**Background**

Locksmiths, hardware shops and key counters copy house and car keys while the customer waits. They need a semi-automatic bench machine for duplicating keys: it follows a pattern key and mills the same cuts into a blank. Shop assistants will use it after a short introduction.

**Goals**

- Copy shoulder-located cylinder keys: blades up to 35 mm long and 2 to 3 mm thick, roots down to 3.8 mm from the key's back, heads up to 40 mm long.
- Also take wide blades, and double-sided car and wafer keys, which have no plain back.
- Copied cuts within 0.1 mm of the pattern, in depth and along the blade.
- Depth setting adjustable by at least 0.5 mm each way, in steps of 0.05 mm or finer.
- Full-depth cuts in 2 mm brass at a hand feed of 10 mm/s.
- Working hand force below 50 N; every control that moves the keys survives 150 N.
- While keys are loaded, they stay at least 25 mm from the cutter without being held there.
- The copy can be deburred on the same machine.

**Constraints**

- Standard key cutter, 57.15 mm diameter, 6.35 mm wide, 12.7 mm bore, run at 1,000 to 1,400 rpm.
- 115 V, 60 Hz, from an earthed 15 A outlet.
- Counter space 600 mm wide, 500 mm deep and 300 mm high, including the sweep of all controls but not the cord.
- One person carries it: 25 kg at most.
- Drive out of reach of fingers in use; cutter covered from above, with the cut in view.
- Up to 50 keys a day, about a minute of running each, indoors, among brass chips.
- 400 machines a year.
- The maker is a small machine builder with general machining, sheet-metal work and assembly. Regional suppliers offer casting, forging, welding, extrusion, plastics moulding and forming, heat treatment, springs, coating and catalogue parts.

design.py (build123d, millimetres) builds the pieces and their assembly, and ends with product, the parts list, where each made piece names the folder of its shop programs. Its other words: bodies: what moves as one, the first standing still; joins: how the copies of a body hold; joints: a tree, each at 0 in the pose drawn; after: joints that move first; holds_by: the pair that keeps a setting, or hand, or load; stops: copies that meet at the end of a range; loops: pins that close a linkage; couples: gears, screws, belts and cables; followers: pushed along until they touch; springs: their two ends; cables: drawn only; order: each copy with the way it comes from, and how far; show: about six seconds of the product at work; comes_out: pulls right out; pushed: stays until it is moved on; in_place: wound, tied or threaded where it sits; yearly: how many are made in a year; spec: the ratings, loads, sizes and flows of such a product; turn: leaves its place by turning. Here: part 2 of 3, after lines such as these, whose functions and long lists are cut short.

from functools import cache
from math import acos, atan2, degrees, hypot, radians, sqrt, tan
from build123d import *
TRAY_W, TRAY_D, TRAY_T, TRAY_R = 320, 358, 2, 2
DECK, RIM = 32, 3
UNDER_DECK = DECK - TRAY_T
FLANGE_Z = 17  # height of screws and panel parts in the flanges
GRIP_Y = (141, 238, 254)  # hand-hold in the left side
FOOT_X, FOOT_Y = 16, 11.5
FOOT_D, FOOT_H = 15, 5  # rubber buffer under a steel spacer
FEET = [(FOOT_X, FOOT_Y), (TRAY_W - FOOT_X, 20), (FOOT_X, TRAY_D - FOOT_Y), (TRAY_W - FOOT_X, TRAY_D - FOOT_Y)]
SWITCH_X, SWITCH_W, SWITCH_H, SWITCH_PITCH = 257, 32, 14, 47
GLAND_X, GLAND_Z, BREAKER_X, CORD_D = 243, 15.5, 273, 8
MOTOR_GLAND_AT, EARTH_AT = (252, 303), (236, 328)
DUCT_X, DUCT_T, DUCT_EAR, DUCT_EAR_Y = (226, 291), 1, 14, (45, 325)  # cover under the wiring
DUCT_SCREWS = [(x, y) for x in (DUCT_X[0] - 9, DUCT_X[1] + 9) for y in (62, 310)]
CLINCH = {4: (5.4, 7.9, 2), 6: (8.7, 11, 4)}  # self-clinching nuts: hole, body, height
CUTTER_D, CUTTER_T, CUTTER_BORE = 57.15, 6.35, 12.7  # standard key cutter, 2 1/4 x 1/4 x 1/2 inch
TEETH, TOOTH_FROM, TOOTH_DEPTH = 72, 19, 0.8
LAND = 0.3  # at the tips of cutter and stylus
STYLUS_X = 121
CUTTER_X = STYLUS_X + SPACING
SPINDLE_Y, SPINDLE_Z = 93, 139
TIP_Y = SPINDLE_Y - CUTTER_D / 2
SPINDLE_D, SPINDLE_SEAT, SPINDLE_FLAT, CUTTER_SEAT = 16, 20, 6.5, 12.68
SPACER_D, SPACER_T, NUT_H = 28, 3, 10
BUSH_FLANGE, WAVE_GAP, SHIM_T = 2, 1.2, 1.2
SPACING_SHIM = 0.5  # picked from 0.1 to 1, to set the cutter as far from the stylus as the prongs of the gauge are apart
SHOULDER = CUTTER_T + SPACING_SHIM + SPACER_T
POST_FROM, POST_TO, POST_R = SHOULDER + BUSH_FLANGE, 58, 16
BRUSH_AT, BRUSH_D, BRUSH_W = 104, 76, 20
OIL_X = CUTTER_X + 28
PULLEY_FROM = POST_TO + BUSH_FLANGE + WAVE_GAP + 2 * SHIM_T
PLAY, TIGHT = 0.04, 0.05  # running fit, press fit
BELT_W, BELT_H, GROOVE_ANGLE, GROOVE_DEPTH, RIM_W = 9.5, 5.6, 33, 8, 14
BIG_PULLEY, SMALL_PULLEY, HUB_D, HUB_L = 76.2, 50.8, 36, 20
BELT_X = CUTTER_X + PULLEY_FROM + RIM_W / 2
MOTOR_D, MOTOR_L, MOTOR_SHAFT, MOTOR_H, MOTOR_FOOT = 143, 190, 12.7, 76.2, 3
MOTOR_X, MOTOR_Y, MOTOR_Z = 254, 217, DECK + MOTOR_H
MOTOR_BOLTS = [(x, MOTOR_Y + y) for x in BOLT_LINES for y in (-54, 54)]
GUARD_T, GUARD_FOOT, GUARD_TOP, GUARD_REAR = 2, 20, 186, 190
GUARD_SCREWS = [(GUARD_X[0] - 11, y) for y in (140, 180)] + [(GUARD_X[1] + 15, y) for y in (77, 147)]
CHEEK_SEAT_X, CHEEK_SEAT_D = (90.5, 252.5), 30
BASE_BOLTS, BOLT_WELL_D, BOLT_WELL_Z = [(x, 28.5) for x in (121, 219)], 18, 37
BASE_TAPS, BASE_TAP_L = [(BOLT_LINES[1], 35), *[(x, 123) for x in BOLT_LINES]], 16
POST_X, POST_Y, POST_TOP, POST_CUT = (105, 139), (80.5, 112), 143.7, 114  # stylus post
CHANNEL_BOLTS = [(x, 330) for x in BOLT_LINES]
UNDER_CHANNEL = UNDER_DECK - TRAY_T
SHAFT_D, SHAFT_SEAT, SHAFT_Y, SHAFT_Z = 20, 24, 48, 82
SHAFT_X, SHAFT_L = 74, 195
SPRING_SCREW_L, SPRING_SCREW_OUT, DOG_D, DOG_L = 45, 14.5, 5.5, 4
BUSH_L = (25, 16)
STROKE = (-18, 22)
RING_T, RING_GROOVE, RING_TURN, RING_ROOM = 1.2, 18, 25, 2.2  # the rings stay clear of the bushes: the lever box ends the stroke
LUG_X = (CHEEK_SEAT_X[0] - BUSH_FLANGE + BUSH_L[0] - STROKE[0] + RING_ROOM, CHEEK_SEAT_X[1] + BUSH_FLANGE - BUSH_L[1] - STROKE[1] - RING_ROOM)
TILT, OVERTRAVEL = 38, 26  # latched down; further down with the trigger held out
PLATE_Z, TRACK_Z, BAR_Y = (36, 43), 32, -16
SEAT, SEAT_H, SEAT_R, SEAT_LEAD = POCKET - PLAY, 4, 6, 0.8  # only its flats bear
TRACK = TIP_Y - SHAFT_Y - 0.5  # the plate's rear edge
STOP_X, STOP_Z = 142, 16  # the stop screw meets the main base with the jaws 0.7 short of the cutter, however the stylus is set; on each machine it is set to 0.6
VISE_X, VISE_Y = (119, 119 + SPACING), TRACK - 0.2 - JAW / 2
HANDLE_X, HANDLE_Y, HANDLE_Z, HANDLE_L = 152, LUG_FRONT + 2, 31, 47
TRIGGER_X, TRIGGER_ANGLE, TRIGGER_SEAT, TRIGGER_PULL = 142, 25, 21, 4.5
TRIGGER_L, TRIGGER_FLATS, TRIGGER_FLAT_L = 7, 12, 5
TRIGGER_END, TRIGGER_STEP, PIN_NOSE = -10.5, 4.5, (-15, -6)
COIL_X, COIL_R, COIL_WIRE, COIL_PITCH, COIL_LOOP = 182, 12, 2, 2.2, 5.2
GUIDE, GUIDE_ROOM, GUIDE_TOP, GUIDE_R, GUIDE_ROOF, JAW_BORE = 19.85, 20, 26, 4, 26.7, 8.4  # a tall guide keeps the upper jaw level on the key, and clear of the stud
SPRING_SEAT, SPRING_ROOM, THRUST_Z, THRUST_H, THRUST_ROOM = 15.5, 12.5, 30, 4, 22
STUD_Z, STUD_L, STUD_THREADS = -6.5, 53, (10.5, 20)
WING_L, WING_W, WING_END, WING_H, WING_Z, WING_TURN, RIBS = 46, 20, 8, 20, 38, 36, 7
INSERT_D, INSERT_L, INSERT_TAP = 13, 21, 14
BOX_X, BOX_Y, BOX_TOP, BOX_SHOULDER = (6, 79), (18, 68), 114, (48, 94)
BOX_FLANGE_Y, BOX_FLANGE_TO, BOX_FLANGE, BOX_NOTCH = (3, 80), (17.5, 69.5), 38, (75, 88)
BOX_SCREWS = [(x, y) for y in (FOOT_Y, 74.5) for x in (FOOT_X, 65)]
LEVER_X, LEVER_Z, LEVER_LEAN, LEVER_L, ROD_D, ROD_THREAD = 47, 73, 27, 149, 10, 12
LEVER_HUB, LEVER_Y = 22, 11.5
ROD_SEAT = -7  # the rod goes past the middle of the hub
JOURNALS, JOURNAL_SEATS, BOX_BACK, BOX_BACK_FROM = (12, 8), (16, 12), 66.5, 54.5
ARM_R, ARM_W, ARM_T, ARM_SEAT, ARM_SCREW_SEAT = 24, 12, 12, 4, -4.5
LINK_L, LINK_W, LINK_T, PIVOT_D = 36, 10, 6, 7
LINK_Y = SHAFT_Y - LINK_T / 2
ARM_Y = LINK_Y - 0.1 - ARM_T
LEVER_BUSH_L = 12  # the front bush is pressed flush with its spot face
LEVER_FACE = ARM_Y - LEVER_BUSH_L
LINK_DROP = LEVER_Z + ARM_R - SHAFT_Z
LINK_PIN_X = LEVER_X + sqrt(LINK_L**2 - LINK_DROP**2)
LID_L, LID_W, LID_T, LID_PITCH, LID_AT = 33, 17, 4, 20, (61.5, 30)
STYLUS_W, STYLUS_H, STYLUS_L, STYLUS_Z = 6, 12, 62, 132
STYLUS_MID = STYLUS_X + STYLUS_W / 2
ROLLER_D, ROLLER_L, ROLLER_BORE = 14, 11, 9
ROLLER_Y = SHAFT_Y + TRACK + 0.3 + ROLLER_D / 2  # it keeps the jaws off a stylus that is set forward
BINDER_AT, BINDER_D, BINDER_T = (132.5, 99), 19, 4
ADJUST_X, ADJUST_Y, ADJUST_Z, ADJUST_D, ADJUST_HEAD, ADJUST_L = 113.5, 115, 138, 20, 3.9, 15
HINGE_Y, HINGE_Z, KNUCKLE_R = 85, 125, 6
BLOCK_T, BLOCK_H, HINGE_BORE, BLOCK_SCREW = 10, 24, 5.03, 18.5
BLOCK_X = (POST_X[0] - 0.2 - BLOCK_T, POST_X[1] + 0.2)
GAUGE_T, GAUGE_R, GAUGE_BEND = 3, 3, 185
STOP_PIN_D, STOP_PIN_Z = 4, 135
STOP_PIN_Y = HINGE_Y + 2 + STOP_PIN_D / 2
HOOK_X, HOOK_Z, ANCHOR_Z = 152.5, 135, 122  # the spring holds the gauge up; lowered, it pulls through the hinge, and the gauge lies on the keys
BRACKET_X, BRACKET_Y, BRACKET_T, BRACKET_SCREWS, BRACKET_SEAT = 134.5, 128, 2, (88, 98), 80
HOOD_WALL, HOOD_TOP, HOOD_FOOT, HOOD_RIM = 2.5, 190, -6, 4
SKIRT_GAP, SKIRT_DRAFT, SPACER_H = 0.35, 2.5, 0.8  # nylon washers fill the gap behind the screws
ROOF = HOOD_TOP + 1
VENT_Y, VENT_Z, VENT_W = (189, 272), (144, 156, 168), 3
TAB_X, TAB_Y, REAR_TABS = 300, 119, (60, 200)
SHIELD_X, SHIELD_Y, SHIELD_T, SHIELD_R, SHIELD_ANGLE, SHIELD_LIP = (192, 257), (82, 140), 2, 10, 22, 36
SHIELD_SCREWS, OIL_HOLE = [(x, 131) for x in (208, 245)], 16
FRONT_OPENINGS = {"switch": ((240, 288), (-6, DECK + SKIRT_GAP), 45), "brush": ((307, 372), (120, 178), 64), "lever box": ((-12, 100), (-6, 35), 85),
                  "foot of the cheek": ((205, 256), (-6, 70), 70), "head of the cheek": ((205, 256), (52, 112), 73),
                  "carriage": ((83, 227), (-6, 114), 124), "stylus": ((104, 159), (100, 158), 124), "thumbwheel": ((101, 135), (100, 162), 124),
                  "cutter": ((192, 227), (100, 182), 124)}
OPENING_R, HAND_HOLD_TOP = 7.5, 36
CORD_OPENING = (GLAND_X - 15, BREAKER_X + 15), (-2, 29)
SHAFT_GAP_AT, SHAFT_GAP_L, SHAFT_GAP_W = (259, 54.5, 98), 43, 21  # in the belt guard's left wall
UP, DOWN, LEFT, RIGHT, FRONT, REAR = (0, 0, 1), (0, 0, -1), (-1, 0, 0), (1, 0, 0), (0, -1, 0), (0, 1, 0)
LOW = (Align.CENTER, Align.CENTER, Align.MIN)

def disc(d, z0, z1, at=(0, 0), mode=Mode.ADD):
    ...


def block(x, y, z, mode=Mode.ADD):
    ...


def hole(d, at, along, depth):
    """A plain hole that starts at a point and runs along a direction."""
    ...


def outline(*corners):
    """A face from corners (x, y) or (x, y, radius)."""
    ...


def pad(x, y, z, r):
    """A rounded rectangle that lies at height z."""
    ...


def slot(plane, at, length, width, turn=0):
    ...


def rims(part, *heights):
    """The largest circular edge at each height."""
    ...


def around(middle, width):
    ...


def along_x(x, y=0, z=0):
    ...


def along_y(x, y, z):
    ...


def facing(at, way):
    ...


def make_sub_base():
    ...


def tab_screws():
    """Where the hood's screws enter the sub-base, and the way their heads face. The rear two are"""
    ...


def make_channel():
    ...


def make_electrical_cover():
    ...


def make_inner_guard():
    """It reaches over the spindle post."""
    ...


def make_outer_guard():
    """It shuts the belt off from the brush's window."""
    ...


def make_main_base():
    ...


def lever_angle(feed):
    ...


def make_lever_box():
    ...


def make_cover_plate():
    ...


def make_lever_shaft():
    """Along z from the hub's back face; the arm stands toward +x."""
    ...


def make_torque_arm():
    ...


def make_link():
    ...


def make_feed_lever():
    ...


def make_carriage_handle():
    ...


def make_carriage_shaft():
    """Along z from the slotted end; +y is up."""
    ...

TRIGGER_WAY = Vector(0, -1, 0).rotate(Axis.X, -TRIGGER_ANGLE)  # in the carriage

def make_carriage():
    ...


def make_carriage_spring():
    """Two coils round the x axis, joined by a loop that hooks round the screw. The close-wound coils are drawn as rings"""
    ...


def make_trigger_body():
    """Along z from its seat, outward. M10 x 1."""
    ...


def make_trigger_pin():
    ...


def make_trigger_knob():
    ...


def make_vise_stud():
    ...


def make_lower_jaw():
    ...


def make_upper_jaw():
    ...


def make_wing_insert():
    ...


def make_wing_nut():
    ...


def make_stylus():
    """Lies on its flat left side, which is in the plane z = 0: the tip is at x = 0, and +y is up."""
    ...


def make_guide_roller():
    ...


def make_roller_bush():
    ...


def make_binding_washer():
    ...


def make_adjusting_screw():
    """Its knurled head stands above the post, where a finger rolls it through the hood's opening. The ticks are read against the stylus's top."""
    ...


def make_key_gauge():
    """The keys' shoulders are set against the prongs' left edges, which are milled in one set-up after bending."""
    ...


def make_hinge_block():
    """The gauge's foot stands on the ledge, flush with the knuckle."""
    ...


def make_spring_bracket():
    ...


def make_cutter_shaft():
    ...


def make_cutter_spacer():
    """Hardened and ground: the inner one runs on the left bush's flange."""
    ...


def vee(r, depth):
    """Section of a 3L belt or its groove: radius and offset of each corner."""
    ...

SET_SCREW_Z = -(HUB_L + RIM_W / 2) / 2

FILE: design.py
def make_pulley(d, bore, screws):
    with BuildPart() as p:
        disc(d, -RIM_W / 2, RIM_W / 2)
        disc(HUB_D, -HUB_L, 0)
        chamfer(rims(p, -HUB_L, -RIM_W / 2, RIM_W / 2), 0.5)
        with BuildSketch(Plane.XZ):
            Polygon(*vee(d / 2, GROOVE_DEPTH), align=None)
        revolve(axis=Axis.Z, mode=Mode.SUBTRACT)
        disc(bore, -HUB_L, RIM_W / 2, mode=Mode.SUBTRACT)
        for way in screws:
            hole(6, (0, 0, SET_SCREW_Z), way, HUB_D)
    return p.part


SET_SCREWS = [REAR, RIGHT]


def make_cutter_pulley():
    return make_pulley(BIG_PULLEY, SPINDLE_D, SET_SCREWS)


def make_motor_pulley():
    return make_pulley(SMALL_PULLEY, MOTOR_SHAFT, SET_SCREWS[:1])

def lump(wall, side, x, radii, drafts=(3, 3)):
    """One lump of the hood, grown from its inside by wall: a side view from foot to foot, between two leaning, rounded ends."""
    with BuildPart(mode=Mode.PRIVATE) as p:
        view = outline((side[0], HOOD_FOOT), *side[1:-1], (side[-1], HOOD_FOOT))
        view = Face(view.outer_wire().offset_2d(wall, Kind.INTERSECTION)) if wall else view
        extrude(Plane.YZ.offset(x[0] - 10) * view, x[1] - x[0] + 20, dir=RIGHT)
        for at, way, draft in zip(x, (1, -1), drafts):
            split(bisect_by=Plane((at, 0, DECK), z_dir=(way, 0, -tan(radians(draft)))).offset(-wall))
        for end, radius in zip((0, -1), radii):
            fillet([e for e in p.faces().sort_by(Axis.X)[end].edges() if e.center().Z > HOOD_FOOT + 0.1], radius + wall)
    return p.part


@cache
def hood_body(wall):
    g, flare, drafts = SKIRT_GAP, (DECK - HOOD_FOOT) * tan(radians(SKIRT_DRAFT)), (SKIRT_DRAFT, SKIRT_DRAFT)
    with BuildPart(mode=Mode.PRIVATE) as p:
        add(lump(wall, [82, (86.5, 80, 13), (115, 103, 6), (119.5, HOOD_TOP, 14), (301, HOOD_TOP, 22), 356], (13, 315), (11, 6), (4.5, 2.6)))  # over the motor
        add(lump(wall, [64, (78, ROOF, 12), (148, ROOF, 8), 159], (191, 285), (5, 3)))  # over the cutter
        add(lump(wall, [8, (32, 218, 66), (175, 186, 10), 186], (260, 306), (4, 4), (3, 2.6)))  # belt guard
        add(lump(wall, [21, (39, 194, 54), (150, 194, 54), 165], (280, 359), (4, 4), (3, 2.6)))  # brush guard
        add(lump(wall, [72, (74, DECK, 4), (TRAY_D + g, DECK, 4), TRAY_D + g + flare], (-g, TRAY_W + g), (2.5, 2.5), drafts))  # ledge and skirts
        add(lump(wall, [-g - flare, (-g, DECK, 4), (60, DECK, 4), 62], (264, TRAY_W + g), (2.5, 2.5), drafts))
        add(lump(wall, [0.5, (3.5, 46, 5), (35, 46, 5), 38], (294, 318), (3, 3)))  # over the feet's screws
        for x in (FOOT_X, TRAY_W - FOOT_X):
            add(lump(wall, [334, (337, 46, 5), (355, 46, 5), 358], around(x, 24), (3, 3)))
    return p.part


def hood_openings():
    """For the front, the left and the rear: each opening's outline, at the depth to which it is routed."""
    def tab(plane, at):
        return slot(plane, (at, FLANGE_Z - 7), 20, 5, 90)

    hand_hold = outline((GRIP_Y[0], 0), (GRIP_Y[0], HAND_HOLD_TOP, 3), (GRIP_Y[1] - 5, HAND_HOLD_TOP, 3), (GRIP_Y[2], 0))
    vents = [("vent", slot(Plane.YZ.offset(25), (sum(VENT_Y) / 2, z), VENT_Y[1] - VENT_Y[0] + VENT_W, VENT_W)) for z in VENT_Z]
    rear = Plane.XZ.offset(TRAY_T - TRAY_D)
    return {FRONT: [*[(name, Plane.XZ * pad(x, z, -depth, OPENING_R)) for name, (x, z, depth) in FRONT_OPENINGS.items()], ("screw slot", tab(Plane.XZ.offset(-1), TAB_X))],
            LEFT: [("hand-hold", Plane.YZ.offset(3) * hand_hold), ("screw slot", tab(Plane.YZ.offset(1), TAB_Y)), *vents],
            REAR: [("cord", rear * pad(*CORD_OPENING, 0, 3)), *[("screw slot", tab(rear, x)) for x in REAR_TABS]],
            DOWN: [("carriage shaft", slot(Plane.XY.offset(SHAFT_GAP_AT[2]), SHAFT_GAP_AT[:2], SHAFT_GAP_L, SHAFT_GAP_W, 90))]}


def make_hood():
    with BuildPart() as p:
        add(hood_body(HOOD_WALL))
        split(bisect_by=Plane.XY.offset(HOOD_RIM))
        add(hood_body(0), mode=Mode.SUBTRACT)
        for way, openings in hood_openings().items():
            for _, face in openings:
                extrude(face, 130, dir=way, mode=Mode.SUBTRACT)
        for d, at in ((OIL_HOLE, (OIL_X, SPINDLE_Y)), *[(5.5, at) for at in SHIELD_SCREWS]):
            disc(d, HOOD_TOP - 5, HOOD_TOP + 10, at, Mode.SUBTRACT)
    return p.part


def make_shield():
    y0, y1 = SHIELD_Y
    with BuildPart() as p:
        block(SHIELD_X, SHIELD_Y, (0, SHIELD_T))
        root = p.faces().sort_by(Axis.Y)[0]
        bend = Axis((0, y0, SHIELD_T + SHIELD_R), LEFT)
        revolve(root, bend, SHIELD_ANGLE)
        extrude(root.rotate(bend, SHIELD_ANGLE), SHIELD_LIP)
        for d, at in ((OIL_HOLE - 1, (OIL_X, SPINDLE_Y)), *[(5.5, at) for at in SHIELD_SCREWS]):
            disc(d, 0, SHIELD_T, at, Mode.SUBTRACT)
    return p.part


def make_tube(outer, inner, length):
    """Washers, plain bushes and coil springs."""
    with BuildPart() as p:
        disc(outer, 0, length)
        disc(inner, 0, length, mode=Mode.SUBTRACT)
    return p.part


# Coil springs: outside diameter, wire, fitted length
JAW_SPRING = (11.5, 1, GUIDE_ROOF - SPRING_SEAT)
TRIGGER_SPRING = (5.6, 0.5, TRIGGER_STEP - PIN_NOSE[1])
GAUGE_HOOKS = (Vector(HOOK_X, HINGE_Y - KNUCKLE_R + GAUGE_T + 0.7, HOOK_Z), Vector(HOOK_X, BRACKET_Y - 0.7, ANCHOR_Z))
GAUGE_SPRING = (5, 0.6, (GAUGE_HOOKS[1] - GAUGE_HOOKS[0]).length)


def make_spring(outer, wire, length):  # drawn as the tube that its coils fill, the gauge spring without its two hooks
    return make_tube(outer, outer - 2 * wire, length)


# Bought parts


def make_cutter():
    """It turns about +z. Each tooth has a radial front, and its back is relieved from the edge to the foot of the next, on bevel and flat face."""
    r, pitch = CUTTER_D / 2, 360 / TEETH

    def saw(size, z):
        return Face(Wire.make_polygon([Vector(size * k, 0, z).rotate(Axis.Z, n * pitch) for n in range(TEETH) for k in (1, 1 - TOOTH_DEPTH / r)]))

    with BuildPart() as p:
        loft([saw(r, 0), saw(r, LAND), saw(r + LAND - CUTTER_T, CUTTER_T)], ruled=True)
        gullet = Face(Wire.make_polygon([(r + 1, 0, 0), (r + 1, 0, TOOTH_DEPTH / 2), Vector(r + 1, 0, 0).rotate(Axis.Z, 0.95 * pitch)]))
        gullet = loft([Vertex(TOOTH_FROM, 0, 0), gullet], ruled=True, mode=Mode.PRIVATE)
        with PolarLocations(0, TEETH):
            add(gullet, mode=Mode.SUBTRACT)
        disc(CUTTER_BORE, 0, CUTTER_T, mode=Mode.SUBTRACT)
    return p.part


def make_screw(d, length, head_d, head_h, head):
    """head: "hex" or "flange" (head_d across flats), "socket" or "slot"."""
    with BuildPart() as p:
        if head in ("hex", "flange"):
            with BuildSketch():
                RegularPolygon(head_d / 2, 6, major_radius=False)
            extrude(amount=head_h)
            if head == "flange":
                disc(head_d + 4.2, 0, 1.1)
        else:
            disc(head_d, 0, head_h)
            fillet(rims(p, head_h), head_h * (0.1 if head == "socket" else 0.55))
        disc(d, -length, 0)
        if head == "slot":
            block(around(0, head_d), around(0, d / 4), (head_h * 0.45, head_h), Mode.SUBTRACT)
        if head == "socket":
            with BuildSketch(Plane.XY.offset(head_h)):
                RegularPolygon(0.4 * d, 6, major_radius=False)
            extrude(amount=-head_h / 2, mode=Mode.SUBTRACT)
    return p.part


def make_set_screw(d, length):
    with BuildPart() as p:
        disc(d, -length, 0)
        chamfer(rims(p, -length), d / 10)
    return p.part


def make_spring_screw():
    with BuildPart() as p:
        add(make_set_screw(8, SPRING_SCREW_L - DOG_L))
        disc(DOG_D, -SPRING_SCREW_L, 0)
        with BuildSketch():
            RegularPolygon(2, 6, major_radius=False)
        extrude(amount=-5, mode=Mode.SUBTRACT)
    return p.part


def make_link_screw():
    with BuildPart() as p:
        add(Pos(0, 0, ARM_T + 0.2) * make_screw(5, ARM_T + 0.2 + 7, 11, 2.7, "slot"))
        disc(PIVOT_D - PLAY, 0, ARM_T + 0.2)
    return p.part


def make_nut(d, flats, height):
    with BuildPart() as p:
        with BuildSketch():
            RegularPolygon(flats / 2, 6, major_radius=False)
            Circle(d / 2, mode=Mode.SUBTRACT)
        extrude(amount=height)
    return p.part


def make_lock_nut(d, flats, height, overall):
    with BuildPart() as p:
        add(make_nut(d, flats, height))
        add(make_tube(0.9 * flats, d, overall))
    return p.part


def make_clinch_nut(d):
    shank, body, height = CLINCH[d]
    with BuildPart() as p:
        disc(body, 0, height)
        disc(shank, -0.9, 0)
        disc(d, -0.9, height, mode=Mode.SUBTRACT)
    return p.part


def make_dowel(d, length):
    with BuildPart() as p:
        disc(d, 0, length)
        chamfer(rims(p, 0, length), d / 10)
    return p.part


def make_roll_pin(d, length):
    with BuildPart() as p:
        add(make_tube(d + TIGHT, 0.6 * d, length))
        block(around(0, 0.4), (0, d), (0, length), Mode.SUBTRACT)
    return p.part


def make_bush(bore, seat, length):
    """Its flange lies below z = 0."""
    with BuildPart() as p:
        disc(seat + 4, -BUSH_FLANGE, 0)
        disc(seat + TIGHT, 0, length - BUSH_FLANGE)
        disc(bore, -BUSH_FLANGE, length, mode=Mode.SUBTRACT)
    return p.part


def make_ring():
    with BuildPart() as p:
        add(make_tube(23.5, RING_GROOVE, RING_T))
        block((4, 12), (-12, 12), (0, RING_T), Mode.SUBTRACT)
    return p.part

def make_ball(d):
    """Its flat is at z = 0."""
    with BuildPart() as p:
        with Locations((0, 0, sqrt((d / 2) ** 2 - 6.5**2))):
            Sphere(d / 2)
        split(bisect_by=Plane.XY)
        disc(8, 0, ROD_THREAD + 3, mode=Mode.SUBTRACT)
    return p.part


def make_foot():
    with BuildPart() as p:
        disc(FOOT_D, 0, FOOT_H)
        fillet(rims(p, 0), 1)
        disc(5, FOOT_H, FOOT_H + 10)
    return p.part


def make_oil_cup():
    with BuildPart() as p:
        disc(6, -6, 0)
        disc(8, 0, 47)
        disc(11, 47, 50)
        fillet(rims(p, 50), 1.5)
        disc(3, -6, 47, mode=Mode.SUBTRACT)
    return p.part

def make_brush():
    with BuildPart() as p:
        with BuildSketch():
            Circle(BRUSH_D / 2 - 14)
            with PolarLocations(BRUSH_D / 2 - 8, 48):
                Rectangle(16, 2.4)
            Circle(CUTTER_BORE / 2, mode=Mode.SUBTRACT)
        extrude(amount=BRUSH_W)
    return p.part


def make_belt():
    """Round the cutter pulley at the origin and the motor pulley on the x axis."""
    span, big, small = hypot(MOTOR_Y - SPINDLE_Y, MOTOR_Z - SPINDLE_Z), BIG_PULLEY / 2, SMALL_PULLEY / 2
    turn = degrees(acos((big - small) / span))
    touch = [Vector(x, 0) + Vector(r, 0).rotate(Axis.Z, a) for x, r, a in ((0, big, turn), (0, big, -turn), (span, small, -turn), (span, small, turn))]
    with BuildPart() as p:
        with BuildLine():
            ThreePointArc(touch[0], (-big, 0), touch[1])
            Line(touch[1], touch[2])
            ThreePointArc(touch[2], (span + small, 0), touch[3])
            Line(touch[3], touch[0])
        with BuildSketch(Plane.XZ.rotated((0, 0, turn))):
            Polygon(*vee(big, BELT_H), align=None)
        sweep()
    return p.part


def make_motor():
    """The shaft leaves along +x from the origin."""
    with BuildPart() as p:
        with Locations(along_x(-MOTOR_L)):
            Cylinder(MOTOR_D / 2, MOTOR_L - 10, align=LOW)
        fillet(p.edges().filter_by(GeomType.CIRCLE), 10)
        with Locations(along_x(-MOTOR_L - 10)):
            Cylinder(18, MOTOR_L + 10, align=LOW)
        block((-146, -51), around(0, 140), (-MOTOR_H, MOTOR_FOOT - MOTOR_H))
        block((-146, -51), around(0, 60), (-MOTOR_H, -50))
        for x, y in MOTOR_BOLTS:
            with BuildSketch(Plane.XY.offset(-MOTOR_H)):
                with Locations((x - MOTOR_X, y - MOTOR_Y)):
                    SlotOverall(22, 8.7, rotation=90)
            extrude(amount=MOTOR_FOOT, mode=Mode.SUBTRACT)
        block((-10, -2), (25, 60), (-25, 5))  # terminal box
        hole(MOTOR_SHAFT + PLAY, (0, 0, 0), LEFT, 60)
    return p.part


def make_motor_shaft():
    with BuildPart() as p:
        disc(MOTOR_SHAFT - 0.02, -60, 38)
        block((-10, 10), (5.2, 10), (8, 38), Mode.SUBTRACT)
    return p.part


def make_switch():
    """Its strap lies on the plane y = 0, behind the panel."""
    with BuildPart() as p:
        block(around(0, SWITCH_PITCH + 9), (0, 2), around(0, SWITCH_H))
        block(around(0, SWITCH_W + 4), (0, 22), around(0, SWITCH_H + 2))
        block(around(0, SWITCH_W - 1), (0, 8), around(0, SWITCH_H - 1), Mode.SUBTRACT)
        for side in (-1, 1):
            hole(3, (side * SWITCH_PITCH / 2, 0, 0), REAR, 2)
            block(around(side * 8, 0.8), (22, 30), around(0, 6.3))
        disc(3, -SWITCH_H / 2, SWITCH_H / 2, (0, 2), Mode.SUBTRACT)
    return p.part


def make_rocker():
    with BuildPart() as p:
        extrude(outline((-14, -2.5), (2, -5), (13, -10), (15, -1), (0, 6), (-14.5, 5)), SWITCH_H / 2 - 0.7, both=True)
        disc(2.9, -SWITCH_H / 2, SWITCH_H / 2, (0, 2))
    return p.part


def make_breaker():
    """The button points along +z from the panel's inner face."""
    with BuildPart() as p:
        block(around(0, 14), around(0, 24), (-30, 0))
        disc(10, 0, 10)
        disc(6, 10, 14)
        for y in (-7, 7):
            block(around(0, 6.3), around(y, 0.8), (-38, -30))
    return p.part


def make_gland():
    with BuildPart() as p:
        add(make_nut(CORD_D, 19, 3.5))
        disc(16, -8, 0)
        disc(15.2, 3.5, 5.5)
        disc(21.2, 5.5, 25)
        chamfer(rims(p, 25), 2.5)
        disc(CORD_D, -8, 25, mode=Mode.SUBTRACT)
    return p.part


def make_plug():
    """NEMA 5-15P with a ground-fault interrupter; the cord enters at the origin."""
    with BuildPart() as p:
        extrude(Plane.XZ * outline((-25, -11, 5), (25, -11, 5), (25, 25, 5), (-25, 25, 5)), -60)
        for y in (20, 36):  # test and reset buttons
            block(around(0, 10), (y, y + 9), (25, 27))
        for x in around(0, 12.7):
            block(around(x, 1.5), (60, 76), around(3, 6.35))
        with Locations(along_y(0, 60, -7)):
            Cylinder(2.4, 20, align=LOW)
    return p.part


# Places
CARRIAGE = Pos(0, SHAFT_Y, SHAFT_Z) * Rot(TILT, 0, 0)
VISES = [CARRIAGE * Pos(x, VISE_Y, PLATE_Z[1]) for x in VISE_X]
WINGS = [vise * Pos(0, 0, WING_Z) * Rot(0, 0, -WING_TURN) for vise in VISES]
HANDLE = CARRIAGE * facing((HANDLE_X, HANDLE_Y, HANDLE_Z), FRONT)
TRIGGER = CARRIAGE * Plane(TRIGGER_WAY * TRIGGER_SEAT + (TRIGGER_X, 0, 0), x_dir=RIGHT, z_dir=TRIGGER_WAY).location
STOP = CARRIAGE * facing((STOP_X, TRACK, STOP_Z), REAR)
SPINDLE = along_x(CUTTER_X, SPINDLE_Y, SPINDLE_Z)
PULLEYS = [along_x(BELT_X, SPINDLE_Y, SPINDLE_Z) * Rot(0, 180, 0), along_x(BELT_X, MOTOR_Y, MOTOR_Z)]  # the cutter pulley's hub points outward, so the belt pulls close to the bush
LEVER = Pos(LEVER_X, LEVER_Y, LEVER_Z) * Rot(0, -LEVER_LEAN, 0) * Pos(0, 0, ROD_SEAT)
LEVER_SET_SCREW = Pos(LEVER_X, LEVER_Y, LEVER_Z) * Rot(0, 90 - LEVER_LEAN, 0) * Pos(0, 0, ROD_D / 2 + 6)
LINK = Plane((LEVER_X, LINK_Y, LEVER_Z + ARM_R), x_dir=(LINK_PIN_X - LEVER_X, 0, -LINK_DROP), z_dir=REAR).location
LIDS = [Pos(*LID_AT, BOX_TOP), along_y(LEVER_X, BOX_BACK, LEVER_Z)]
ROLLER = Pos(STYLUS_MID, ROLLER_Y, STYLUS_Z - ROLLER_L - 0.2)
SHIELD_Z = ROOF + HOOD_WALL
SWITCH = Pos(SWITCH_X, TRAY_T, FLANGE_Z)
EARTH_Z = [UNDER_DECK - 4, UNDER_DECK - 8.5]  # ring terminals of the cord and of the motor's cable
PLUG_AT = (170, 440, 11)
SMALL_CLINCH_NUTS = [*[Pos(x, y, DECK) for x, y in DUCT_SCREWS], *[facing((x, y, UNDER_DECK), DOWN) for x, y in GUARD_SCREWS],
                     *[facing(Vector(at) - Vector(way) * TRAY_T, -Vector(way)) for at, way in tab_screws()]]

if __name__ == "__main__":
    foot_screw, box_screw, tab_screw = make_screw(5, 10, 9.5, 3, "slot"), make_screw(5, 16, 9.5, 3, "slot"), make_screw(4, 8, 8, 2.4, "slot")
    base_screw, flange_bolt, short_screw = make_screw(6, 20, 12, 3.6, "slot"), make_screw(6, 12, 10, 6.6, "flange"), make_screw(4, 6, 8, 2.4, "slot")
    nut_m4, nut_m5, nut_m6 = make_nut(4, 7, 3.2), make_lock_nut(5, 8, 4.7, 6.2), make_lock_nut(6, 10, 5.2, 7)
    washer_m5, washer_m6, toothed_washer = make_tube(10, 5.3, 1), make_tube(12, 6.4, 1.6), make_tube(8, 4.3, 0.5)
    cap_m4, set_screw = make_screw(4, 8, 7, 4, "socket"), make_set_screw(6, 10)
    lower_jaw, upper_jaw, wing_nut, wing_insert, stud = make_lower_jaw(), make_upper_jaw(), make_wing_nut(), make_wing_insert(), make_vise_stud()
    assembly = Compound(children=[
        Pos() * make_sub_base(),  # Sub-base-1
        *[Pos(x, y) * make_foot() for x, y in FEET],  # Foot
        *[Pos(x, y, FOOT_H) * make_nut(5, 10, UNDER_DECK - FOOT_H) for x, y in FEET],  # Foot spacer
        *[Pos(x, y, DECK) * foot_screw for x, y in FEET[1:]],  # Foot screw
        Pos() * make_channel(),  # Channel-1
        *[Pos(x, y, DECK) * flange_bolt for x, y in CHANNEL_BOLTS],  # Channel bolt
        Pos() * make_main_base(),  # Main base-1
        *[Pos(x, y, BOLT_WELL_Z + 1.6) * base_screw for x, y in BASE_BOLTS],  # Base screw
        *[facing((*at, z), DOWN) * nut_m6 for at, z in zip(BASE_BOLTS, (UNDER_CHANNEL, UNDER_DECK))],  # Base nut
        *[facing((x, y, UNDER_CHANNEL), DOWN) * make_clinch_nut(6) for x, y in MOTOR_BOLTS + CHANNEL_BOLTS],  # Clinch nut M6
        *[place * make_clinch_nut(4) for place in SMALL_CLINCH_NUTS],  # Clinch nut M4
        *[Pos(x, y, BOLT_WELL_Z) * washer_m6 for x, y in BASE_BOLTS],  # Base washer
        *[facing((x, y, UNDER_CHANNEL), DOWN) * make_screw(6, 16, 10, 6.6, "flange") for x, y in BASE_TAPS],  # Base bolt

        *[SPINDLE * facing((0, 0, z), way) * make_bush(SPINDLE_D, SPINDLE_SEAT, 16) for z, way in ((POST_FROM, UP), (POST_TO, DOWN))],  # Spindle bush
        Pos(OIL_X, SPINDLE_Y, SPINDLE_Z + POST_R) * make_oil_cup(),  # Oil cup-1
        SPINDLE * make_cutter_shaft(),  # Cutter shaft-1
        SPINDLE * make_cutter(),  # Cutter-1
        *[SPINDLE * Pos(0, 0, z) * make_cutter_spacer() for z in (-SPACER_T, SHOULDER - SPACER_T)],  # Cutter spacer
        SPINDLE * Pos(0, 0, CUTTER_T) * make_tube(19, 13, SPACING_SHIM),  # Spacing shim-1
        SPINDLE * Pos(0, 0, -SPACER_T - NUT_H) * make_nut(12, 19, NUT_H),  # Cutter nut-1
        *[SPINDLE * Pos(0, 0, z) * make_tube(22, 16.1, SHIM_T) for z in (POST_TO + BUSH_FLANGE, PULLEY_FROM - SHIM_T)],  # Bearing washer
        SPINDLE * Pos(0, 0, PULLEY_FROM - SHIM_T - WAVE_GAP) * make_tube(22, 16.3, WAVE_GAP),  # Spindle wave washer-1
        PULLEYS[0] * make_cutter_pulley(),  # Cutter pulley-1
        PULLEYS[1] * make_motor_pulley(),  # Motor pulley-1
        *[PULLEYS[k] * facing(Vector(SET_SCREWS[n]) * (r + 10) + (0, 0, SET_SCREW_Z), SET_SCREWS[n]) * set_screw for k, n, r in ((0, 0, SPINDLE_FLAT), (0, 1, (SPINDLE_D - PLAY) / 2), (1, 0, 5.2))],  # Set screw
        along_x(BELT_X, SPINDLE_Y, SPINDLE_Z) * Rot(0, 0, degrees(atan2(MOTOR_Z - SPINDLE_Z, MOTOR_Y - SPINDLE_Y))) * make_belt(),  # Belt-1
        SPINDLE * Pos(0, 0, BRUSH_AT) * make_brush(),  # Brush-1
        SPINDLE * Pos(0, 0, BRUSH_AT + BRUSH_W) * make_tube(21, 8.4, 4),  # Brush washer-1
        SPINDLE * Pos(0, 0, BRUSH_AT + BRUSH_W + 4) * make_screw(8, 16, 13, 5.3, "hex"),  # Brush screw-1
        Pos(MOTOR_X, MOTOR_Y, MOTOR_Z) * make_motor(),  # Motor-1
        along_x(MOTOR_X, MOTOR_Y, MOTOR_Z) * make_motor_shaft(),  # Motor shaft-1
        *[Pos(x, y, DECK + MOTOR_FOOT) * flange_bolt for x, y in MOTOR_BOLTS],  # Motor bolt
        Pos() * make_inner_guard(),  # Inner belt guard-1
        Pos() * make_outer_guard(),  # Outer belt guard-1
        *[Pos(x, y, DECK + GUARD_T) * toothed_washer for x, y in GUARD_SCREWS],  # Guard washer
        *[Pos(x, y, DECK + GUARD_T + 0.5) * tab_screw for x, y in GUARD_SCREWS],  # Guard screw

        facing((CHEEK_SEAT_X[0], SHAFT_Y, SHAFT_Z), RIGHT) * make_bush(SHAFT_D, SHAFT_SEAT, BUSH_L[0]),  # Left carriage bush-1
        facing((CHEEK_SEAT_X[1], SHAFT_Y, SHAFT_Z), LEFT) * make_bush(SHAFT_D, SHAFT_SEAT, BUSH_L[1]),  # Right carriage bush-1
        along_x(SHAFT_X, SHAFT_Y, SHAFT_Z) * make_carriage_shaft(),  # Carriage shaft-1
        *[along_x(x, SHAFT_Y, SHAFT_Z) * Rot(0, 0, RING_TURN) * make_ring() for x in (LUG_X[0] - RING_T, LUG_X[1])],  # Crescent ring
        CARRIAGE * make_carriage(),  # Carriage-1
        CARRIAGE * Pos(COIL_X, 0, 0) * make_carriage_spring(),  # Carriage spring-1
        facing((COIL_X, SHAFT_Y - SPRING_SCREW_OUT, SHAFT_Z), FRONT) * make_spring_screw(),  # Spring screw-1
        STOP * Pos(0, 0, POST_Y[0] - SHAFT_Y - TRACK - 3.5) * make_screw(5, 25, 8, 3.5, "hex"),  # Stop screw-1
        STOP * make_nut(5, 8, 4.7),  # Stop nut-1
        TRIGGER * make_trigger_body(),  # Trigger body-1
        TRIGGER * make_trigger_pin(),  # Trigger pin-1
        TRIGGER * Pos(0, 0, PIN_NOSE[1]) * make_spring(*TRIGGER_SPRING),  # Trigger spring-1
        TRIGGER * Pos(0, 0, TRIGGER_L) * make_trigger_knob(),  # Trigger knob-1
        HANDLE * make_carriage_handle(),  # Carriage handle-1
        HANDLE * Pos(0, 0, HANDLE_L) * make_ball(32),  # Handle ball-1
        *[vise * Pos(0, 0, STUD_Z) * stud for vise in VISES],  # Vise stud
        *[vise * lower_jaw for vise in VISES],  # Lower jaw
        *[vise * Pos(0, 0, SPRING_SEAT) * make_spring(*JAW_SPRING) for vise in VISES],  # Jaw spring
        *[vise * upper_jaw for vise in VISES],  # Upper jaw
        *[vise * Pos(0, 0, THRUST_Z) * make_tube(21, 8.1, THRUST_H) for vise in VISES],  # Thrust bearing
        *[wing * wing_insert for wing in WINGS],  # Wing insert
        *[wing * wing_nut for wing in WINGS],  # Wing nut

        Pos() * make_lever_box(),  # Lever box-1
        *[Pos(x, y, BOX_FLANGE) * box_screw for x, y in BOX_SCREWS],  # Box screw
        *[facing((x, y, UNDER_DECK), DOWN) * nut_m5 for x, y in BOX_SCREWS[1:]],  # Box nut
        along_y(LEVER_X, LEVER_FACE, LEVER_Z) * make_tube(JOURNAL_SEATS[0] + TIGHT, JOURNALS[0], LEVER_BUSH_L),  # Front lever bush-1
        along_y(LEVER_X, BOX_BACK - 8, LEVER_Z) * make_tube(JOURNAL_SEATS[1] + TIGHT, JOURNALS[1], 8),  # Rear lever bush-1
        along_y(LEVER_X, LEVER_FACE - WAVE_GAP, LEVER_Z) * make_lever_shaft(),  # Lever shaft-1
        along_y(LEVER_X, LEVER_FACE - WAVE_GAP, LEVER_Z) * make_tube(21, 12.3, WAVE_GAP),  # Lever wave washer-1
        Pos(LEVER_X, ARM_Y + ARM_T / 2, LEVER_Z) * make_torque_arm(),  # Torque arm-1
        facing((LEVER_X, ARM_Y + ARM_T / 2, LEVER_Z + ARM_SCREW_SEAT), DOWN) * make_screw(5, 16, 8.5, 5, "socket"),  # Arm screw-1
        LINK * make_link(),  # Link-1
        LINK * facing((0, 0, 0), DOWN) * make_link_screw(),  # Link screw-1
        along_y(LINK_PIN_X, SHAFT_Y - 9, SHAFT_Z) * make_roll_pin(4, 18),  # Link pin-1
        LEVER * make_feed_lever(),  # Feed lever-1
        LEVER_SET_SCREW * make_set_screw(6, 6),  # Lever set screw-1
        LEVER * Pos(0, 0, LEVER_L) * make_ball(35),  # Lever ball-1
        *[lid * make_cover_plate() for lid in LIDS],  # Cover plate
        *[lid * Pos(x, 0, LID_T) * make_screw(3, 8, 5.7, 1.65, "socket") for lid in LIDS for x in around(0, LID_PITCH)],  # Cover screw

        along_x(STYLUS_X, TIP_Y, STYLUS_Z) * make_stylus(),  # Stylus-1
        ROLLER * Pos(0, 0, 0.1) * make_guide_roller(),  # Guide roller-1
        ROLLER * make_roller_bush(),  # Roller bush-1
        ROLLER * facing((0, 0, -1.5), DOWN) * make_screw(3, 20, 5.5, 3, "socket"),  # Roller screw-1

        Pos(*BINDER_AT, STYLUS_Z + STYLUS_H) * make_binding_washer(),  # Binding washer-1
        Pos(*BINDER_AT, STYLUS_Z + STYLUS_H + BINDER_T) * make_screw(5, 16, 8.5, 5, "socket"),  # Binding screw-1

        along_y(ADJUST_X, ADJUST_Y, ADJUST_Z) * make_adjusting_screw(),  # Adjusting screw-1
        Pos(0, HINGE_Y - KNUCKLE_R, 0) * make_key_gauge(),  # Key gauge-1
        *[along_x(x, HINGE_Y, HINGE_Z) * make_hinge_block() for x in BLOCK_X],  # Hinge block
        *[facing((x + BLOCK_T / 2, HINGE_Y + 2, HINGE_Z + BLOCK_SCREW), REAR) * make_screw(3, 8, 5.5, 3, "socket") for x in BLOCK_X],  # Gauge screw
        *[facing((x + BLOCK_T / 2, HINGE_Y, HINGE_Z - 5.5), DOWN) * make_set_screw(3, 3) for x in BLOCK_X],  # Hinge set screw
        along_x(sum(POST_X) / 2 - 27.5, HINGE_Y, HINGE_Z) * make_dowel(5, 55),  # Gauge dowel-1
        along_x(POST_X[0] - 8, STOP_PIN_Y, STOP_PIN_Z) * make_roll_pin(STOP_PIN_D, 16),  # Stop pin-1
        Pos() * make_spring_bracket(),  # Spring bracket-1
        *[facing((BRACKET_X, POST_Y[1] + BRACKET_T, z), REAR) * cap_m4 for z in BRACKET_SCREWS],  # Bracket screw
        facing(GAUGE_HOOKS[0], GAUGE_HOOKS[1] - GAUGE_HOOKS[0]) * make_spring(*GAUGE_SPRING),  # Gauge spring-1

        SWITCH * make_switch(),  # Switch-1
        SWITCH * make_rocker(),  # Rocker-1
        *[facing((x, 0, FLANGE_Z), FRONT) * make_screw(3, 6, 5.6, 1.8, "slot") for x in around(SWITCH_X, SWITCH_PITCH)],  # Switch screw
        along_y(BREAKER_X, TRAY_D - TRAY_T, FLANGE_Z) * make_breaker(),  # Circuit breaker-1
        along_y(BREAKER_X, TRAY_D, FLANGE_Z) * make_nut(10, 16, 5),  # Breaker nut-1
        *[place * make_gland() for place in (along_y(GLAND_X, TRAY_D, GLAND_Z), Pos(*MOTOR_GLAND_AT, DECK))],  # Cable gland
        *[place * make_nut(16, 19, 3) for place in (along_y(GLAND_X, TRAY_D - TRAY_T - 3, GLAND_Z), Pos(*MOTOR_GLAND_AT, UNDER_DECK - 3))],  # Gland nut
        Pos(*EARTH_AT, DECK + 0.5) * make_screw(4, 16, 7, 4, "socket"),  # Earth stud-1
        *[Pos(*EARTH_AT, z) * make_tube(9, 4.3, 0.8) for z in EARTH_Z],  # Earth terminal
        *[Pos(*EARTH_AT, z - 0.5) * toothed_washer for z in [*EARTH_Z, DECK + 0.5]],  # Earth lock washer
        *[Pos(*EARTH_AT, z - 3.7) * nut_m4 for z in [*EARTH_Z, UNDER_DECK + 0.5]],  # Earth nut
        Pos(*PLUG_AT) * make_plug(),  # Plug-1
        Pos() * make_electrical_cover(),  # Electrical cover-1
        *[facing((x, y, UNDER_DECK - DUCT_T), DOWN) * toothed_washer for x, y in DUCT_SCREWS],  # Electrical cover washer
        *[facing((x, y, UNDER_DECK - DUCT_T - 0.5), DOWN) * short_screw for x, y in DUCT_SCREWS],  # Electrical cover screw

        Pos() * make_hood(),  # Hood-1
        *[facing(at, way) * make_tube(9, 4.3, SPACER_H) for at, way in tab_screws()],  # Hood spacer
        *[facing(Vector(at) + Vector(way) * (HOOD_WALL + SPACER_H + 0.35), way) * tab_screw for at, way in tab_screws()],  # Hood screw
        Pos(0, 0, SHIELD_Z) * make_shield(),  # Shield-1
        *[Pos(x, y, SHIELD_Z + SHIELD_T + 1) * box_screw for x, y in SHIELD_SCREWS],  # Shield screw
        *[Pos(x, y, z) * washer_m5 for z in (SHIELD_Z + SHIELD_T, ROOF - 1) for x, y in SHIELD_SCREWS],  # Shield washer
        *[facing((x, y, ROOF - 1), DOWN) * nut_m5 for x, y in SHIELD_SCREWS],  # Shield nut
    ])


def spot(place, *offset):
    return (place * Pos(*offset)).position if offset else place.position


def aim(place, way=UP):
    return spot(place, *way) - place.position


def copies(name, *numbers):
    return [f"{name}-{n}" for n in numbers]


def put(names, way, travel=40):
    return {"put": [names] if isinstance(names, str) else names, "from": way, "travel": travel}


def thread(d, pitch, z0, z1, male=True):
    return {"male": male, "d": d, "pitch": pitch, "from": [0, 0, z0], "to": [0, 0, z1]}


def tapped(d, pitch, at, along, depth):
    return {"male": False, "d": d, "pitch": pitch, "from": at, "to": Vector(at) + Vector(along) * depth}


def made(name, material, finish, *threads, **more):
    return {name: {"folder": name.lower().replace(" ", "_").replace("-", "_"), "material": material, "finish": finish, **({"threads": threads} if threads else {}), **more}}


def bought(name, what, material=None, finish=None, *threads, **more):
    return {name: {"bought": what, **({"material": material, "finish": finish} if material else {}), **({"threads": threads} if threads else {}), **more}}


def screw(name, kind, d, length):
    return bought(name, f"{kind} M{d} x {length}", "steel", ZINC, thread(d, {3: 0.5, 4: 0.7, 5: 0.8, 6: 1}[d], 0, -length))


def slotted(name, d, length):
    return screw(name, "slotted pan head screw ISO 1580", d, length)


def wire(colour, *points):
    return {"d": 2.2, "finish": f"{colour} plastic", "through": [["frame", at, way] for at, way in points]}


IRON, TURNED, SHEET, PLATE, SPRING = "cast iron", "free-cutting steel 11SMnPb30", "steel DC01", "mild steel S235", "spring steel"
ALLOY = "alloy steel 42CrMo4"  # the bar is bought quenched and tempered
PAINT, ZINC, BLACK = "#c9ccce paint", "zinc steel", "blackened steel"
MOTOR = "motor NEMA 48 115 V 60 Hz 186 W 1725 rpm, split-phase (no capacitor), totally enclosed, with manual-reset thermal cut-out, counter-clockwise at the shaft"
TOOTHED, FLANGE_BOLT = "toothed lock washer DIN 6798 A 4.3", "hexagon head bolt with serrated flange DIN 6921"
VISE_UP, HANDLE_OUT, TRIGGER_OUT, LEVER_OUT = aim(CARRIAGE), aim(HANDLE), aim(TRIGGER), aim(LEVER)
CHANNEL_NUTS, CLINCH_NUTS = copies("Clinch nut M6", *range(1, 7)), copies("Clinch nut M4", *range(1, 13))
LEVER_RANGE = [lever_angle(feed) for feed in STROKE]
CORD_IN = (GLAND_X, TRAY_D - 12, GLAND_Z)
MOTOR_LEAD, MOTOR_BOX = (*MOTOR_GLAND_AT, UNDER_DECK - 8), (MOTOR_X - 6, MOTOR_Y + 60, MOTOR_Z - 10)
BREAKER_TABS = [(x, TRAY_D - TRAY_T - 38, FLANGE_Z) for x in around(BREAKER_X, 14)]
SWITCH_TABS = [(x, TRAY_T + 30, FLANGE_Z) for x in around(SWITCH_X, 16)]
EARTH_LUGS = [(EARTH_AT[0], EARTH_AT[1] + y, z + 0.4) for y, z in zip((4.5, -4.5), EARTH_Z)]

product = {
    "name": "Key duplicating machine",
    "yearly": 400,
    "pieces": {
        **made("Sub-base", SHEET, PAINT),
        **made("Channel", SHEET, ZINC),
        **made("Electrical cover", SHEET, ZINC),
        **made("Main base", IRON, PAINT, tapped(4, 0.7, (ADJUST_X, POST_Y[1], ADJUST_Z), FRONT, 16)),
        **made("Lever box", IRON, PAINT),
        **made("Carriage", IRON, PAINT, *[tapped(8, 1.25, (x, VISE_Y, PLATE_Z[1] + SEAT_H), DOWN, 12) for x in VISE_X], tapped(8, 1.25, (HANDLE_X, HANDLE_Y, HANDLE_Z), REAR, 14),
               tapped(10, 1, TRIGGER_WAY * TRIGGER_SEAT + (TRIGGER_X, 0, 0), -TRIGGER_WAY, 11)),
        **made("Inner belt guard", SHEET, ZINC),
        **made("Outer belt guard", SHEET, ZINC),
        **made("Hood", "ABS V0", "#e6e4dc plastic"),
        **made("Shield", "PC", "clear"),
        **made("Cover plate", PLATE, ZINC),
        **made("Cutter shaft", "steel C45", "steel", thread(12, 1.25, -SPACER_T - NUT_H - 1, -3)),
        **made("Cutter spacer", "case-hardening steel 16MnCr5", "steel"),
        **made("Cutter pulley", "aluminium 6061-T6", "aluminium"),
        **made("Motor pulley", "aluminium 6061-T6", "aluminium"),
        **made("Carriage shaft", "steel C45", "steel"),
        **made("Carriage spring", SPRING, "steel"),
        **made("Carriage handle", "steel C45", "chrome", thread(8, 1.25, -ROD_THREAD, -2), thread(8, 1.25, HANDLE_L + 2, HANDLE_L + ROD_THREAD)),
        **made("Trigger body", TURNED, BLACK, thread(10, 1, TRIGGER_END, -1.6)),
        **made("Trigger pin", ALLOY, "steel", thread(3, 0.5, 8.3, 14)),
        **made("Trigger spring", SPRING, "steel"),
        **made("Trigger knob", TURNED, ZINC, thread(3, 0.5, 0, 8.5, False)),
        **made("Vise stud", "steel C45", BLACK, thread(8, 1.25, 0, STUD_THREADS[0]), thread(8, 1.25, STUD_L - STUD_THREADS[1], STUD_L)),
        **made("Lower jaw", "case-hardening steel 16MnCr5", "steel"),
        **made("Upper jaw", "case-hardening steel 16MnCr5", "steel"),
        **made("Jaw spring", SPRING, "steel"),
        **made("Wing insert", "brass C360", "brass", thread(8, 1.25, -4, INSERT_TAP - 4, False)),
        **made("Wing nut", "melamine", "#d8d6d0 plastic"),
        **made("Lever shaft", "steel C45", BLACK),
        **made("Feed lever", "steel C45", "chrome", thread(8, 1.25, LEVER_L + 2, LEVER_L + ROD_THREAD)),
        **made("Torque arm", "steel C45", ZINC),
        **made("Link", "steel C45", ZINC),
        **made("Stylus", "steel C45", "steel"),
        **made("Guide roller", "steel C45", "steel"),
        **made("Roller bush", "phosphor bronze", "bronze"),
        **made("Binding washer", TURNED, ZINC),
        **made("Adjusting screw", TURNED, BLACK, thread(4, 0.7, -ADJUST_L, -1.4)),
        **made("Key gauge", PLATE, ZINC),
        **made("Hinge block", PLATE, ZINC),
        **made("Spring bracket", SHEET, ZINC),
        **made("Gauge spring", SPRING, "steel"),
        **bought("Motor", MOTOR, "steel", "dark grey paint", grams=7000),
        **bought("Motor shaft", MOTOR, "steel", "steel"),
        **bought("Cutter", "key milling cutter 2 1/4 x 1/4 x 1/2 inch, high-speed steel M2, hardened, with ground and relieved teeth", "high-speed steel", "steel"),
        **bought("Spacing shim", "shim ring DIN 988 13 x 19 x 0.5", "steel", "steel"),
        **bought("Belt", "V-belt 3L-180", "rubber", "black rubber"),
        **bought("Brush", "nylon wheel brush 76 x 20, bore 12.7", "PA6", "black plastic", grams=60),
        **bought("Switch", "rocker switch 125 V 15 A", "PA6", "black plastic", *[tapped(3, 0.5, (x, 0, 0), REAR, 2) for x in around(0, SWITCH_PITCH)]),
        **bought("Rocker", "rocker switch 125 V 15 A", "PA6", "white plastic"),
        **bought("Circuit breaker", "thermal circuit breaker (resettable fuse) 125 V 7 A", "PA6", "black plastic", thread(10, 1, 0, 10)),
        **bought("Plug", "mains plug NEMA 5-15P with earth and ground-fault interrupter, 120 V 15 A, manual reset after power loss, for wiring to a cord", "PVC", "black plastic", grams=100),
        **bought("Gland nut", "cable gland nut M16 x 1.5", "brass", "nickel", thread(16, 1.5, 0, 3, False)),
        **bought("Earth terminal", "ring terminal M4", "copper", "tin"),
        **bought("Earth lock washer", TOOTHED, "steel", ZINC), **bought("Electrical cover washer", TOOTHED, "steel", ZINC), **bought("Guard washer", TOOTHED, "steel", ZINC),
        **bought("Foot", "rubber buffer 15 x 5, 70 Shore A, with a steel stud M5 x 10", "rubber", "black rubber", thread(5, 0.8, FOOT_H, FOOT_H + 10)),
        **bought("Foot spacer", "hexagon spacer M5 x 25, 10 across flats, tapped through", "steel", ZINC, thread(5, 0.8, 0, UNDER_DECK - FOOT_H, False)),
        **bought("Lever ball", "ball knob 35 with a brass bush M8 x 15", "bakelite", "black plastic", thread(8, 1.25, 0, 15, False)),
        **bought("Handle ball", "ball knob 32 with a brass bush M8 x 15", "bakelite", "black plastic", thread(8, 1.25, 0, 15, False)),
        **bought("Oil cup", "oil cup with lid, long, M6", "steel", ZINC, thread(6, 1, 0, -6)),
        **bought("Spindle bush", "sintered bronze flanged bush 16 x 20 x 16", "sintered bronze", "bronze"),
        **bought("Left carriage bush", "sintered bronze flanged bush 20 x 24 x 25", "sintered bronze", "bronze"),
        **bought("Right carriage bush", "sintered bronze flanged bush 20 x 24 x 16", "sintered bronze", "bronze"),
        **bought("Front lever bush", "sintered bronze bush 12 x 16 x 12", "sintered bronze", "bronze"),
        **bought("Rear lever bush", "sintered bronze bush 8 x 12 x 8", "sintered bronze", "bronze"),
        **bought("Thrust bearing", "needle thrust bearing with two washers 8 x 21 x 4", "steel", "steel"),  # cage and washers are drawn as one ring
        **bought("Bearing washer", "hardened support washer DIN 988 16 x 22 x 1.2", SPRING, "steel"),
        # The two wave washers are drawn as plain rings of their fitted height
        **bought("Spindle wave washer", "wave spring washer 16.3 x 22, 2 high free, 40 N at 1.2", SPRING, "steel"),
        **bought("Lever wave washer", "wave spring washer 12.3 x 21, 2.5 high free, 160 N at 1.2", SPRING, "steel"),
        **bought("Crescent ring", "crescent retaining ring for a 20 mm shaft, groove 18 x 1.3", SPRING, BLACK),
        **bought("Stop pin", "slotted spring pin ISO 8752 4 x 16", SPRING, BLACK),
        **bought("Link pin", "slotted spring pin ISO 8752 4 x 18", SPRING, BLACK),
        **bought("Cutter nut", "hexagon nut DIN 934 M12 x 1.25 left-hand", "steel", ZINC, thread(12, 1.25, 0, NUT_H, False)),
        **bought("Link screw", "shoulder screw with locking patch DIN 923 M5 x 12", "steel", ZINC, thread(5, 0.8, 0, -7)),
        **bought("Spring screw", "socket set screw with dog point and locking patch DIN 915 M8 x 45, 45H", "steel", BLACK, thread(8, 1.25, 0, DOG_L - SPRING_SCREW_L)),
        **screw("Base bolt", FLANGE_BOLT, 6, 16), **screw("Motor bolt", FLANGE_BOLT, 6, 12), **screw("Channel bolt", FLANGE_BOLT, 6, 12),
        **bought("Brush washer", "thick washer DIN 7349 8.4", "steel", ZINC),
        **bought("Gauge screw", "ISO4762 M3x8", "steel", ZINC), **bought("Cover screw", "ISO7380 M3x8", "steel", ZINC),
        **slotted("Foot screw", 5, 10), **slotted("Box screw", 5, 16), **slotted("Base screw", 6, 20), **slotted("Switch screw", 3, 6),
        **slotted("Hood screw", 4, 8), **slotted("Guard screw", 4, 8), **slotted("Shield screw", 5, 16), **slotted("Electrical cover screw", 4, 6),
        **{name: {"bought": what} for name, what in {
            "Brush screw": "ISO4017 M8x16", "Base nut": "ISO7040 M6", "Base washer": "ISO7089 M6", "Clinch nut M6": "CLINCH M6", "Clinch nut M4": "CLINCH M4",
            "Set screw": "ISO4026 M6x10", "Lever set screw": "ISO4026 M6x6", "Hinge set screw": "ISO4026 M3x3", "Stop screw": "ISO4017 M5x25", "Stop nut": "ISO4032 M5",
            "Binding screw": "ISO4762 M5x16", "Arm screw": "ISO4762 M5x16", "Roller screw": "ISO4762 M3x20", "Bracket screw": "ISO4762 M4x8", "Gauge dowel": "ISO2338 5x55",
            "Breaker nut": "ISO4035 M10x1", "Cable gland": "GLAND M16", "Earth stud": "ISO4762 M4x16", "Earth nut": "ISO4032 M4",
            "Hood spacer": "NYLON M4", "Shield washer": "ISO7089 M5", "Shield nut": "ISO7040 M5", "Box nut": "ISO7040 M5"}.items()},
    },
    "bodies": {
        "frame": ["Sub-base-1"],
        "rotor": ["Motor shaft-1", "Motor pulley-1", "Set screw-3"],
        "spindle": ["Cutter shaft-1", "Cutter-1", "Cutter spacer-1", "Cutter spacer-2", "Spacing shim-1", "Cutter nut-1", "Cutter pulley-1", "Set screw-1", "Set screw-2",
                    "Bearing washer-1", "Spindle wave washer-1", "Bearing washer-2", "Brush-1", "Brush washer-1", "Brush screw-1"],
        "lever": ["Lever shaft-1", "Feed lever-1", "Lever set screw-1", "Lever ball-1", "Torque arm-1", "Arm screw-1"],
        "link": ["Link-1", "Link screw-1"],
        "shaft": ["Carriage shaft-1", "Link pin-1", "Spring screw-1", "Carriage spring-1", *copies("Crescent ring", 1, 2)],
        "carriage": ["Carriage-1", "Carriage handle-1", "Handle ball-1", "Trigger body-1", "Trigger spring-1", "Stop screw-1", "Stop nut-1", *copies("Vise stud", 1, 2)],
        "trigger": ["Trigger pin-1", "Trigger knob-1"],
        **{f"vise {n}": [f"Lower jaw-{n}", f"Jaw spring-{n}"] for n in (1, 2)},
        **{f"jaw {n}": [f"Upper jaw-{n}", f"Thrust bearing-{n}"] for n in (1, 2)},
        **{f"wing nut {n}": [f"Wing insert-{n}", f"Wing nut-{n}"] for n in (1, 2)},
        "gauge": ["Key gauge-1", "Gauge dowel-1", *copies("Hinge block", 1, 2), *copies("Gauge screw", 1, 2), *copies("Hinge set screw", 1, 2)],
        "stylus": ["Stylus-1", "Roller bush-1", "Roller screw-1"],
        "roller": ["Guide roller-1"],
        "adjuster": ["Adjusting screw-1"],
        "binder": ["Binding screw-1"],
        "binding washer": ["Binding washer-1"],
        "rocker": ["Rocker-1"],
    },
    # Vise studs, handle, trigger body and knob, set screws and the arm and roller screws hold by their threads, which get a drop of thread locker
    "joins": [
        *[[name, "Main base-1", "press"] for name in ("Spindle bush-1", "Spindle bush-2", "Left carriage bush-1", "Right carriage bush-1", "Stop pin-1")],
        *[[name, "Lever box-1", "press"] for name in ("Front lever bush-1", "Rear lever bush-1")],
        *[[name, "Sub-base-1", "press"] for name in CLINCH_NUTS],
        *[[name, "Channel-1", "press"] for name in CHANNEL_NUTS],
        ["Link pin-1", "Carriage shaft-1", "press"],
        *[[name, "Carriage shaft-1", "snap"] for name in copies("Crescent ring", 1, 2)],
        *[[f"Wing nut-{n}", f"Wing insert-{n}", "overmould"] for n in (1, 2)],
    ],
    "joints": [
        {"name": "switch", "type": "hinge", "on": "frame", "moves": "rocker", "at": spot(SWITCH, 0, 2, 0), "axis": UP, "range": [0, 20], "holds_by": ["Switch-1", "Rocker-1"]},
        {"name": "motor", "type": "hinge", "on": "frame", "moves": "rotor", "at": spot(PULLEYS[1]), "axis": RIGHT},
        {"name": "cutter", "type": "hinge", "on": "frame", "moves": "spindle", "at": spot(SPINDLE), "axis": RIGHT},
        {"name": "lever", "type": "hinge", "on": "frame", "moves": "lever", "at": (LEVER_X, LEVER_FACE, LEVER_Z), "axis": REAR, "range": LEVER_RANGE, "holds_by": ["Lever wave washer-1", "Lever shaft-1"]},
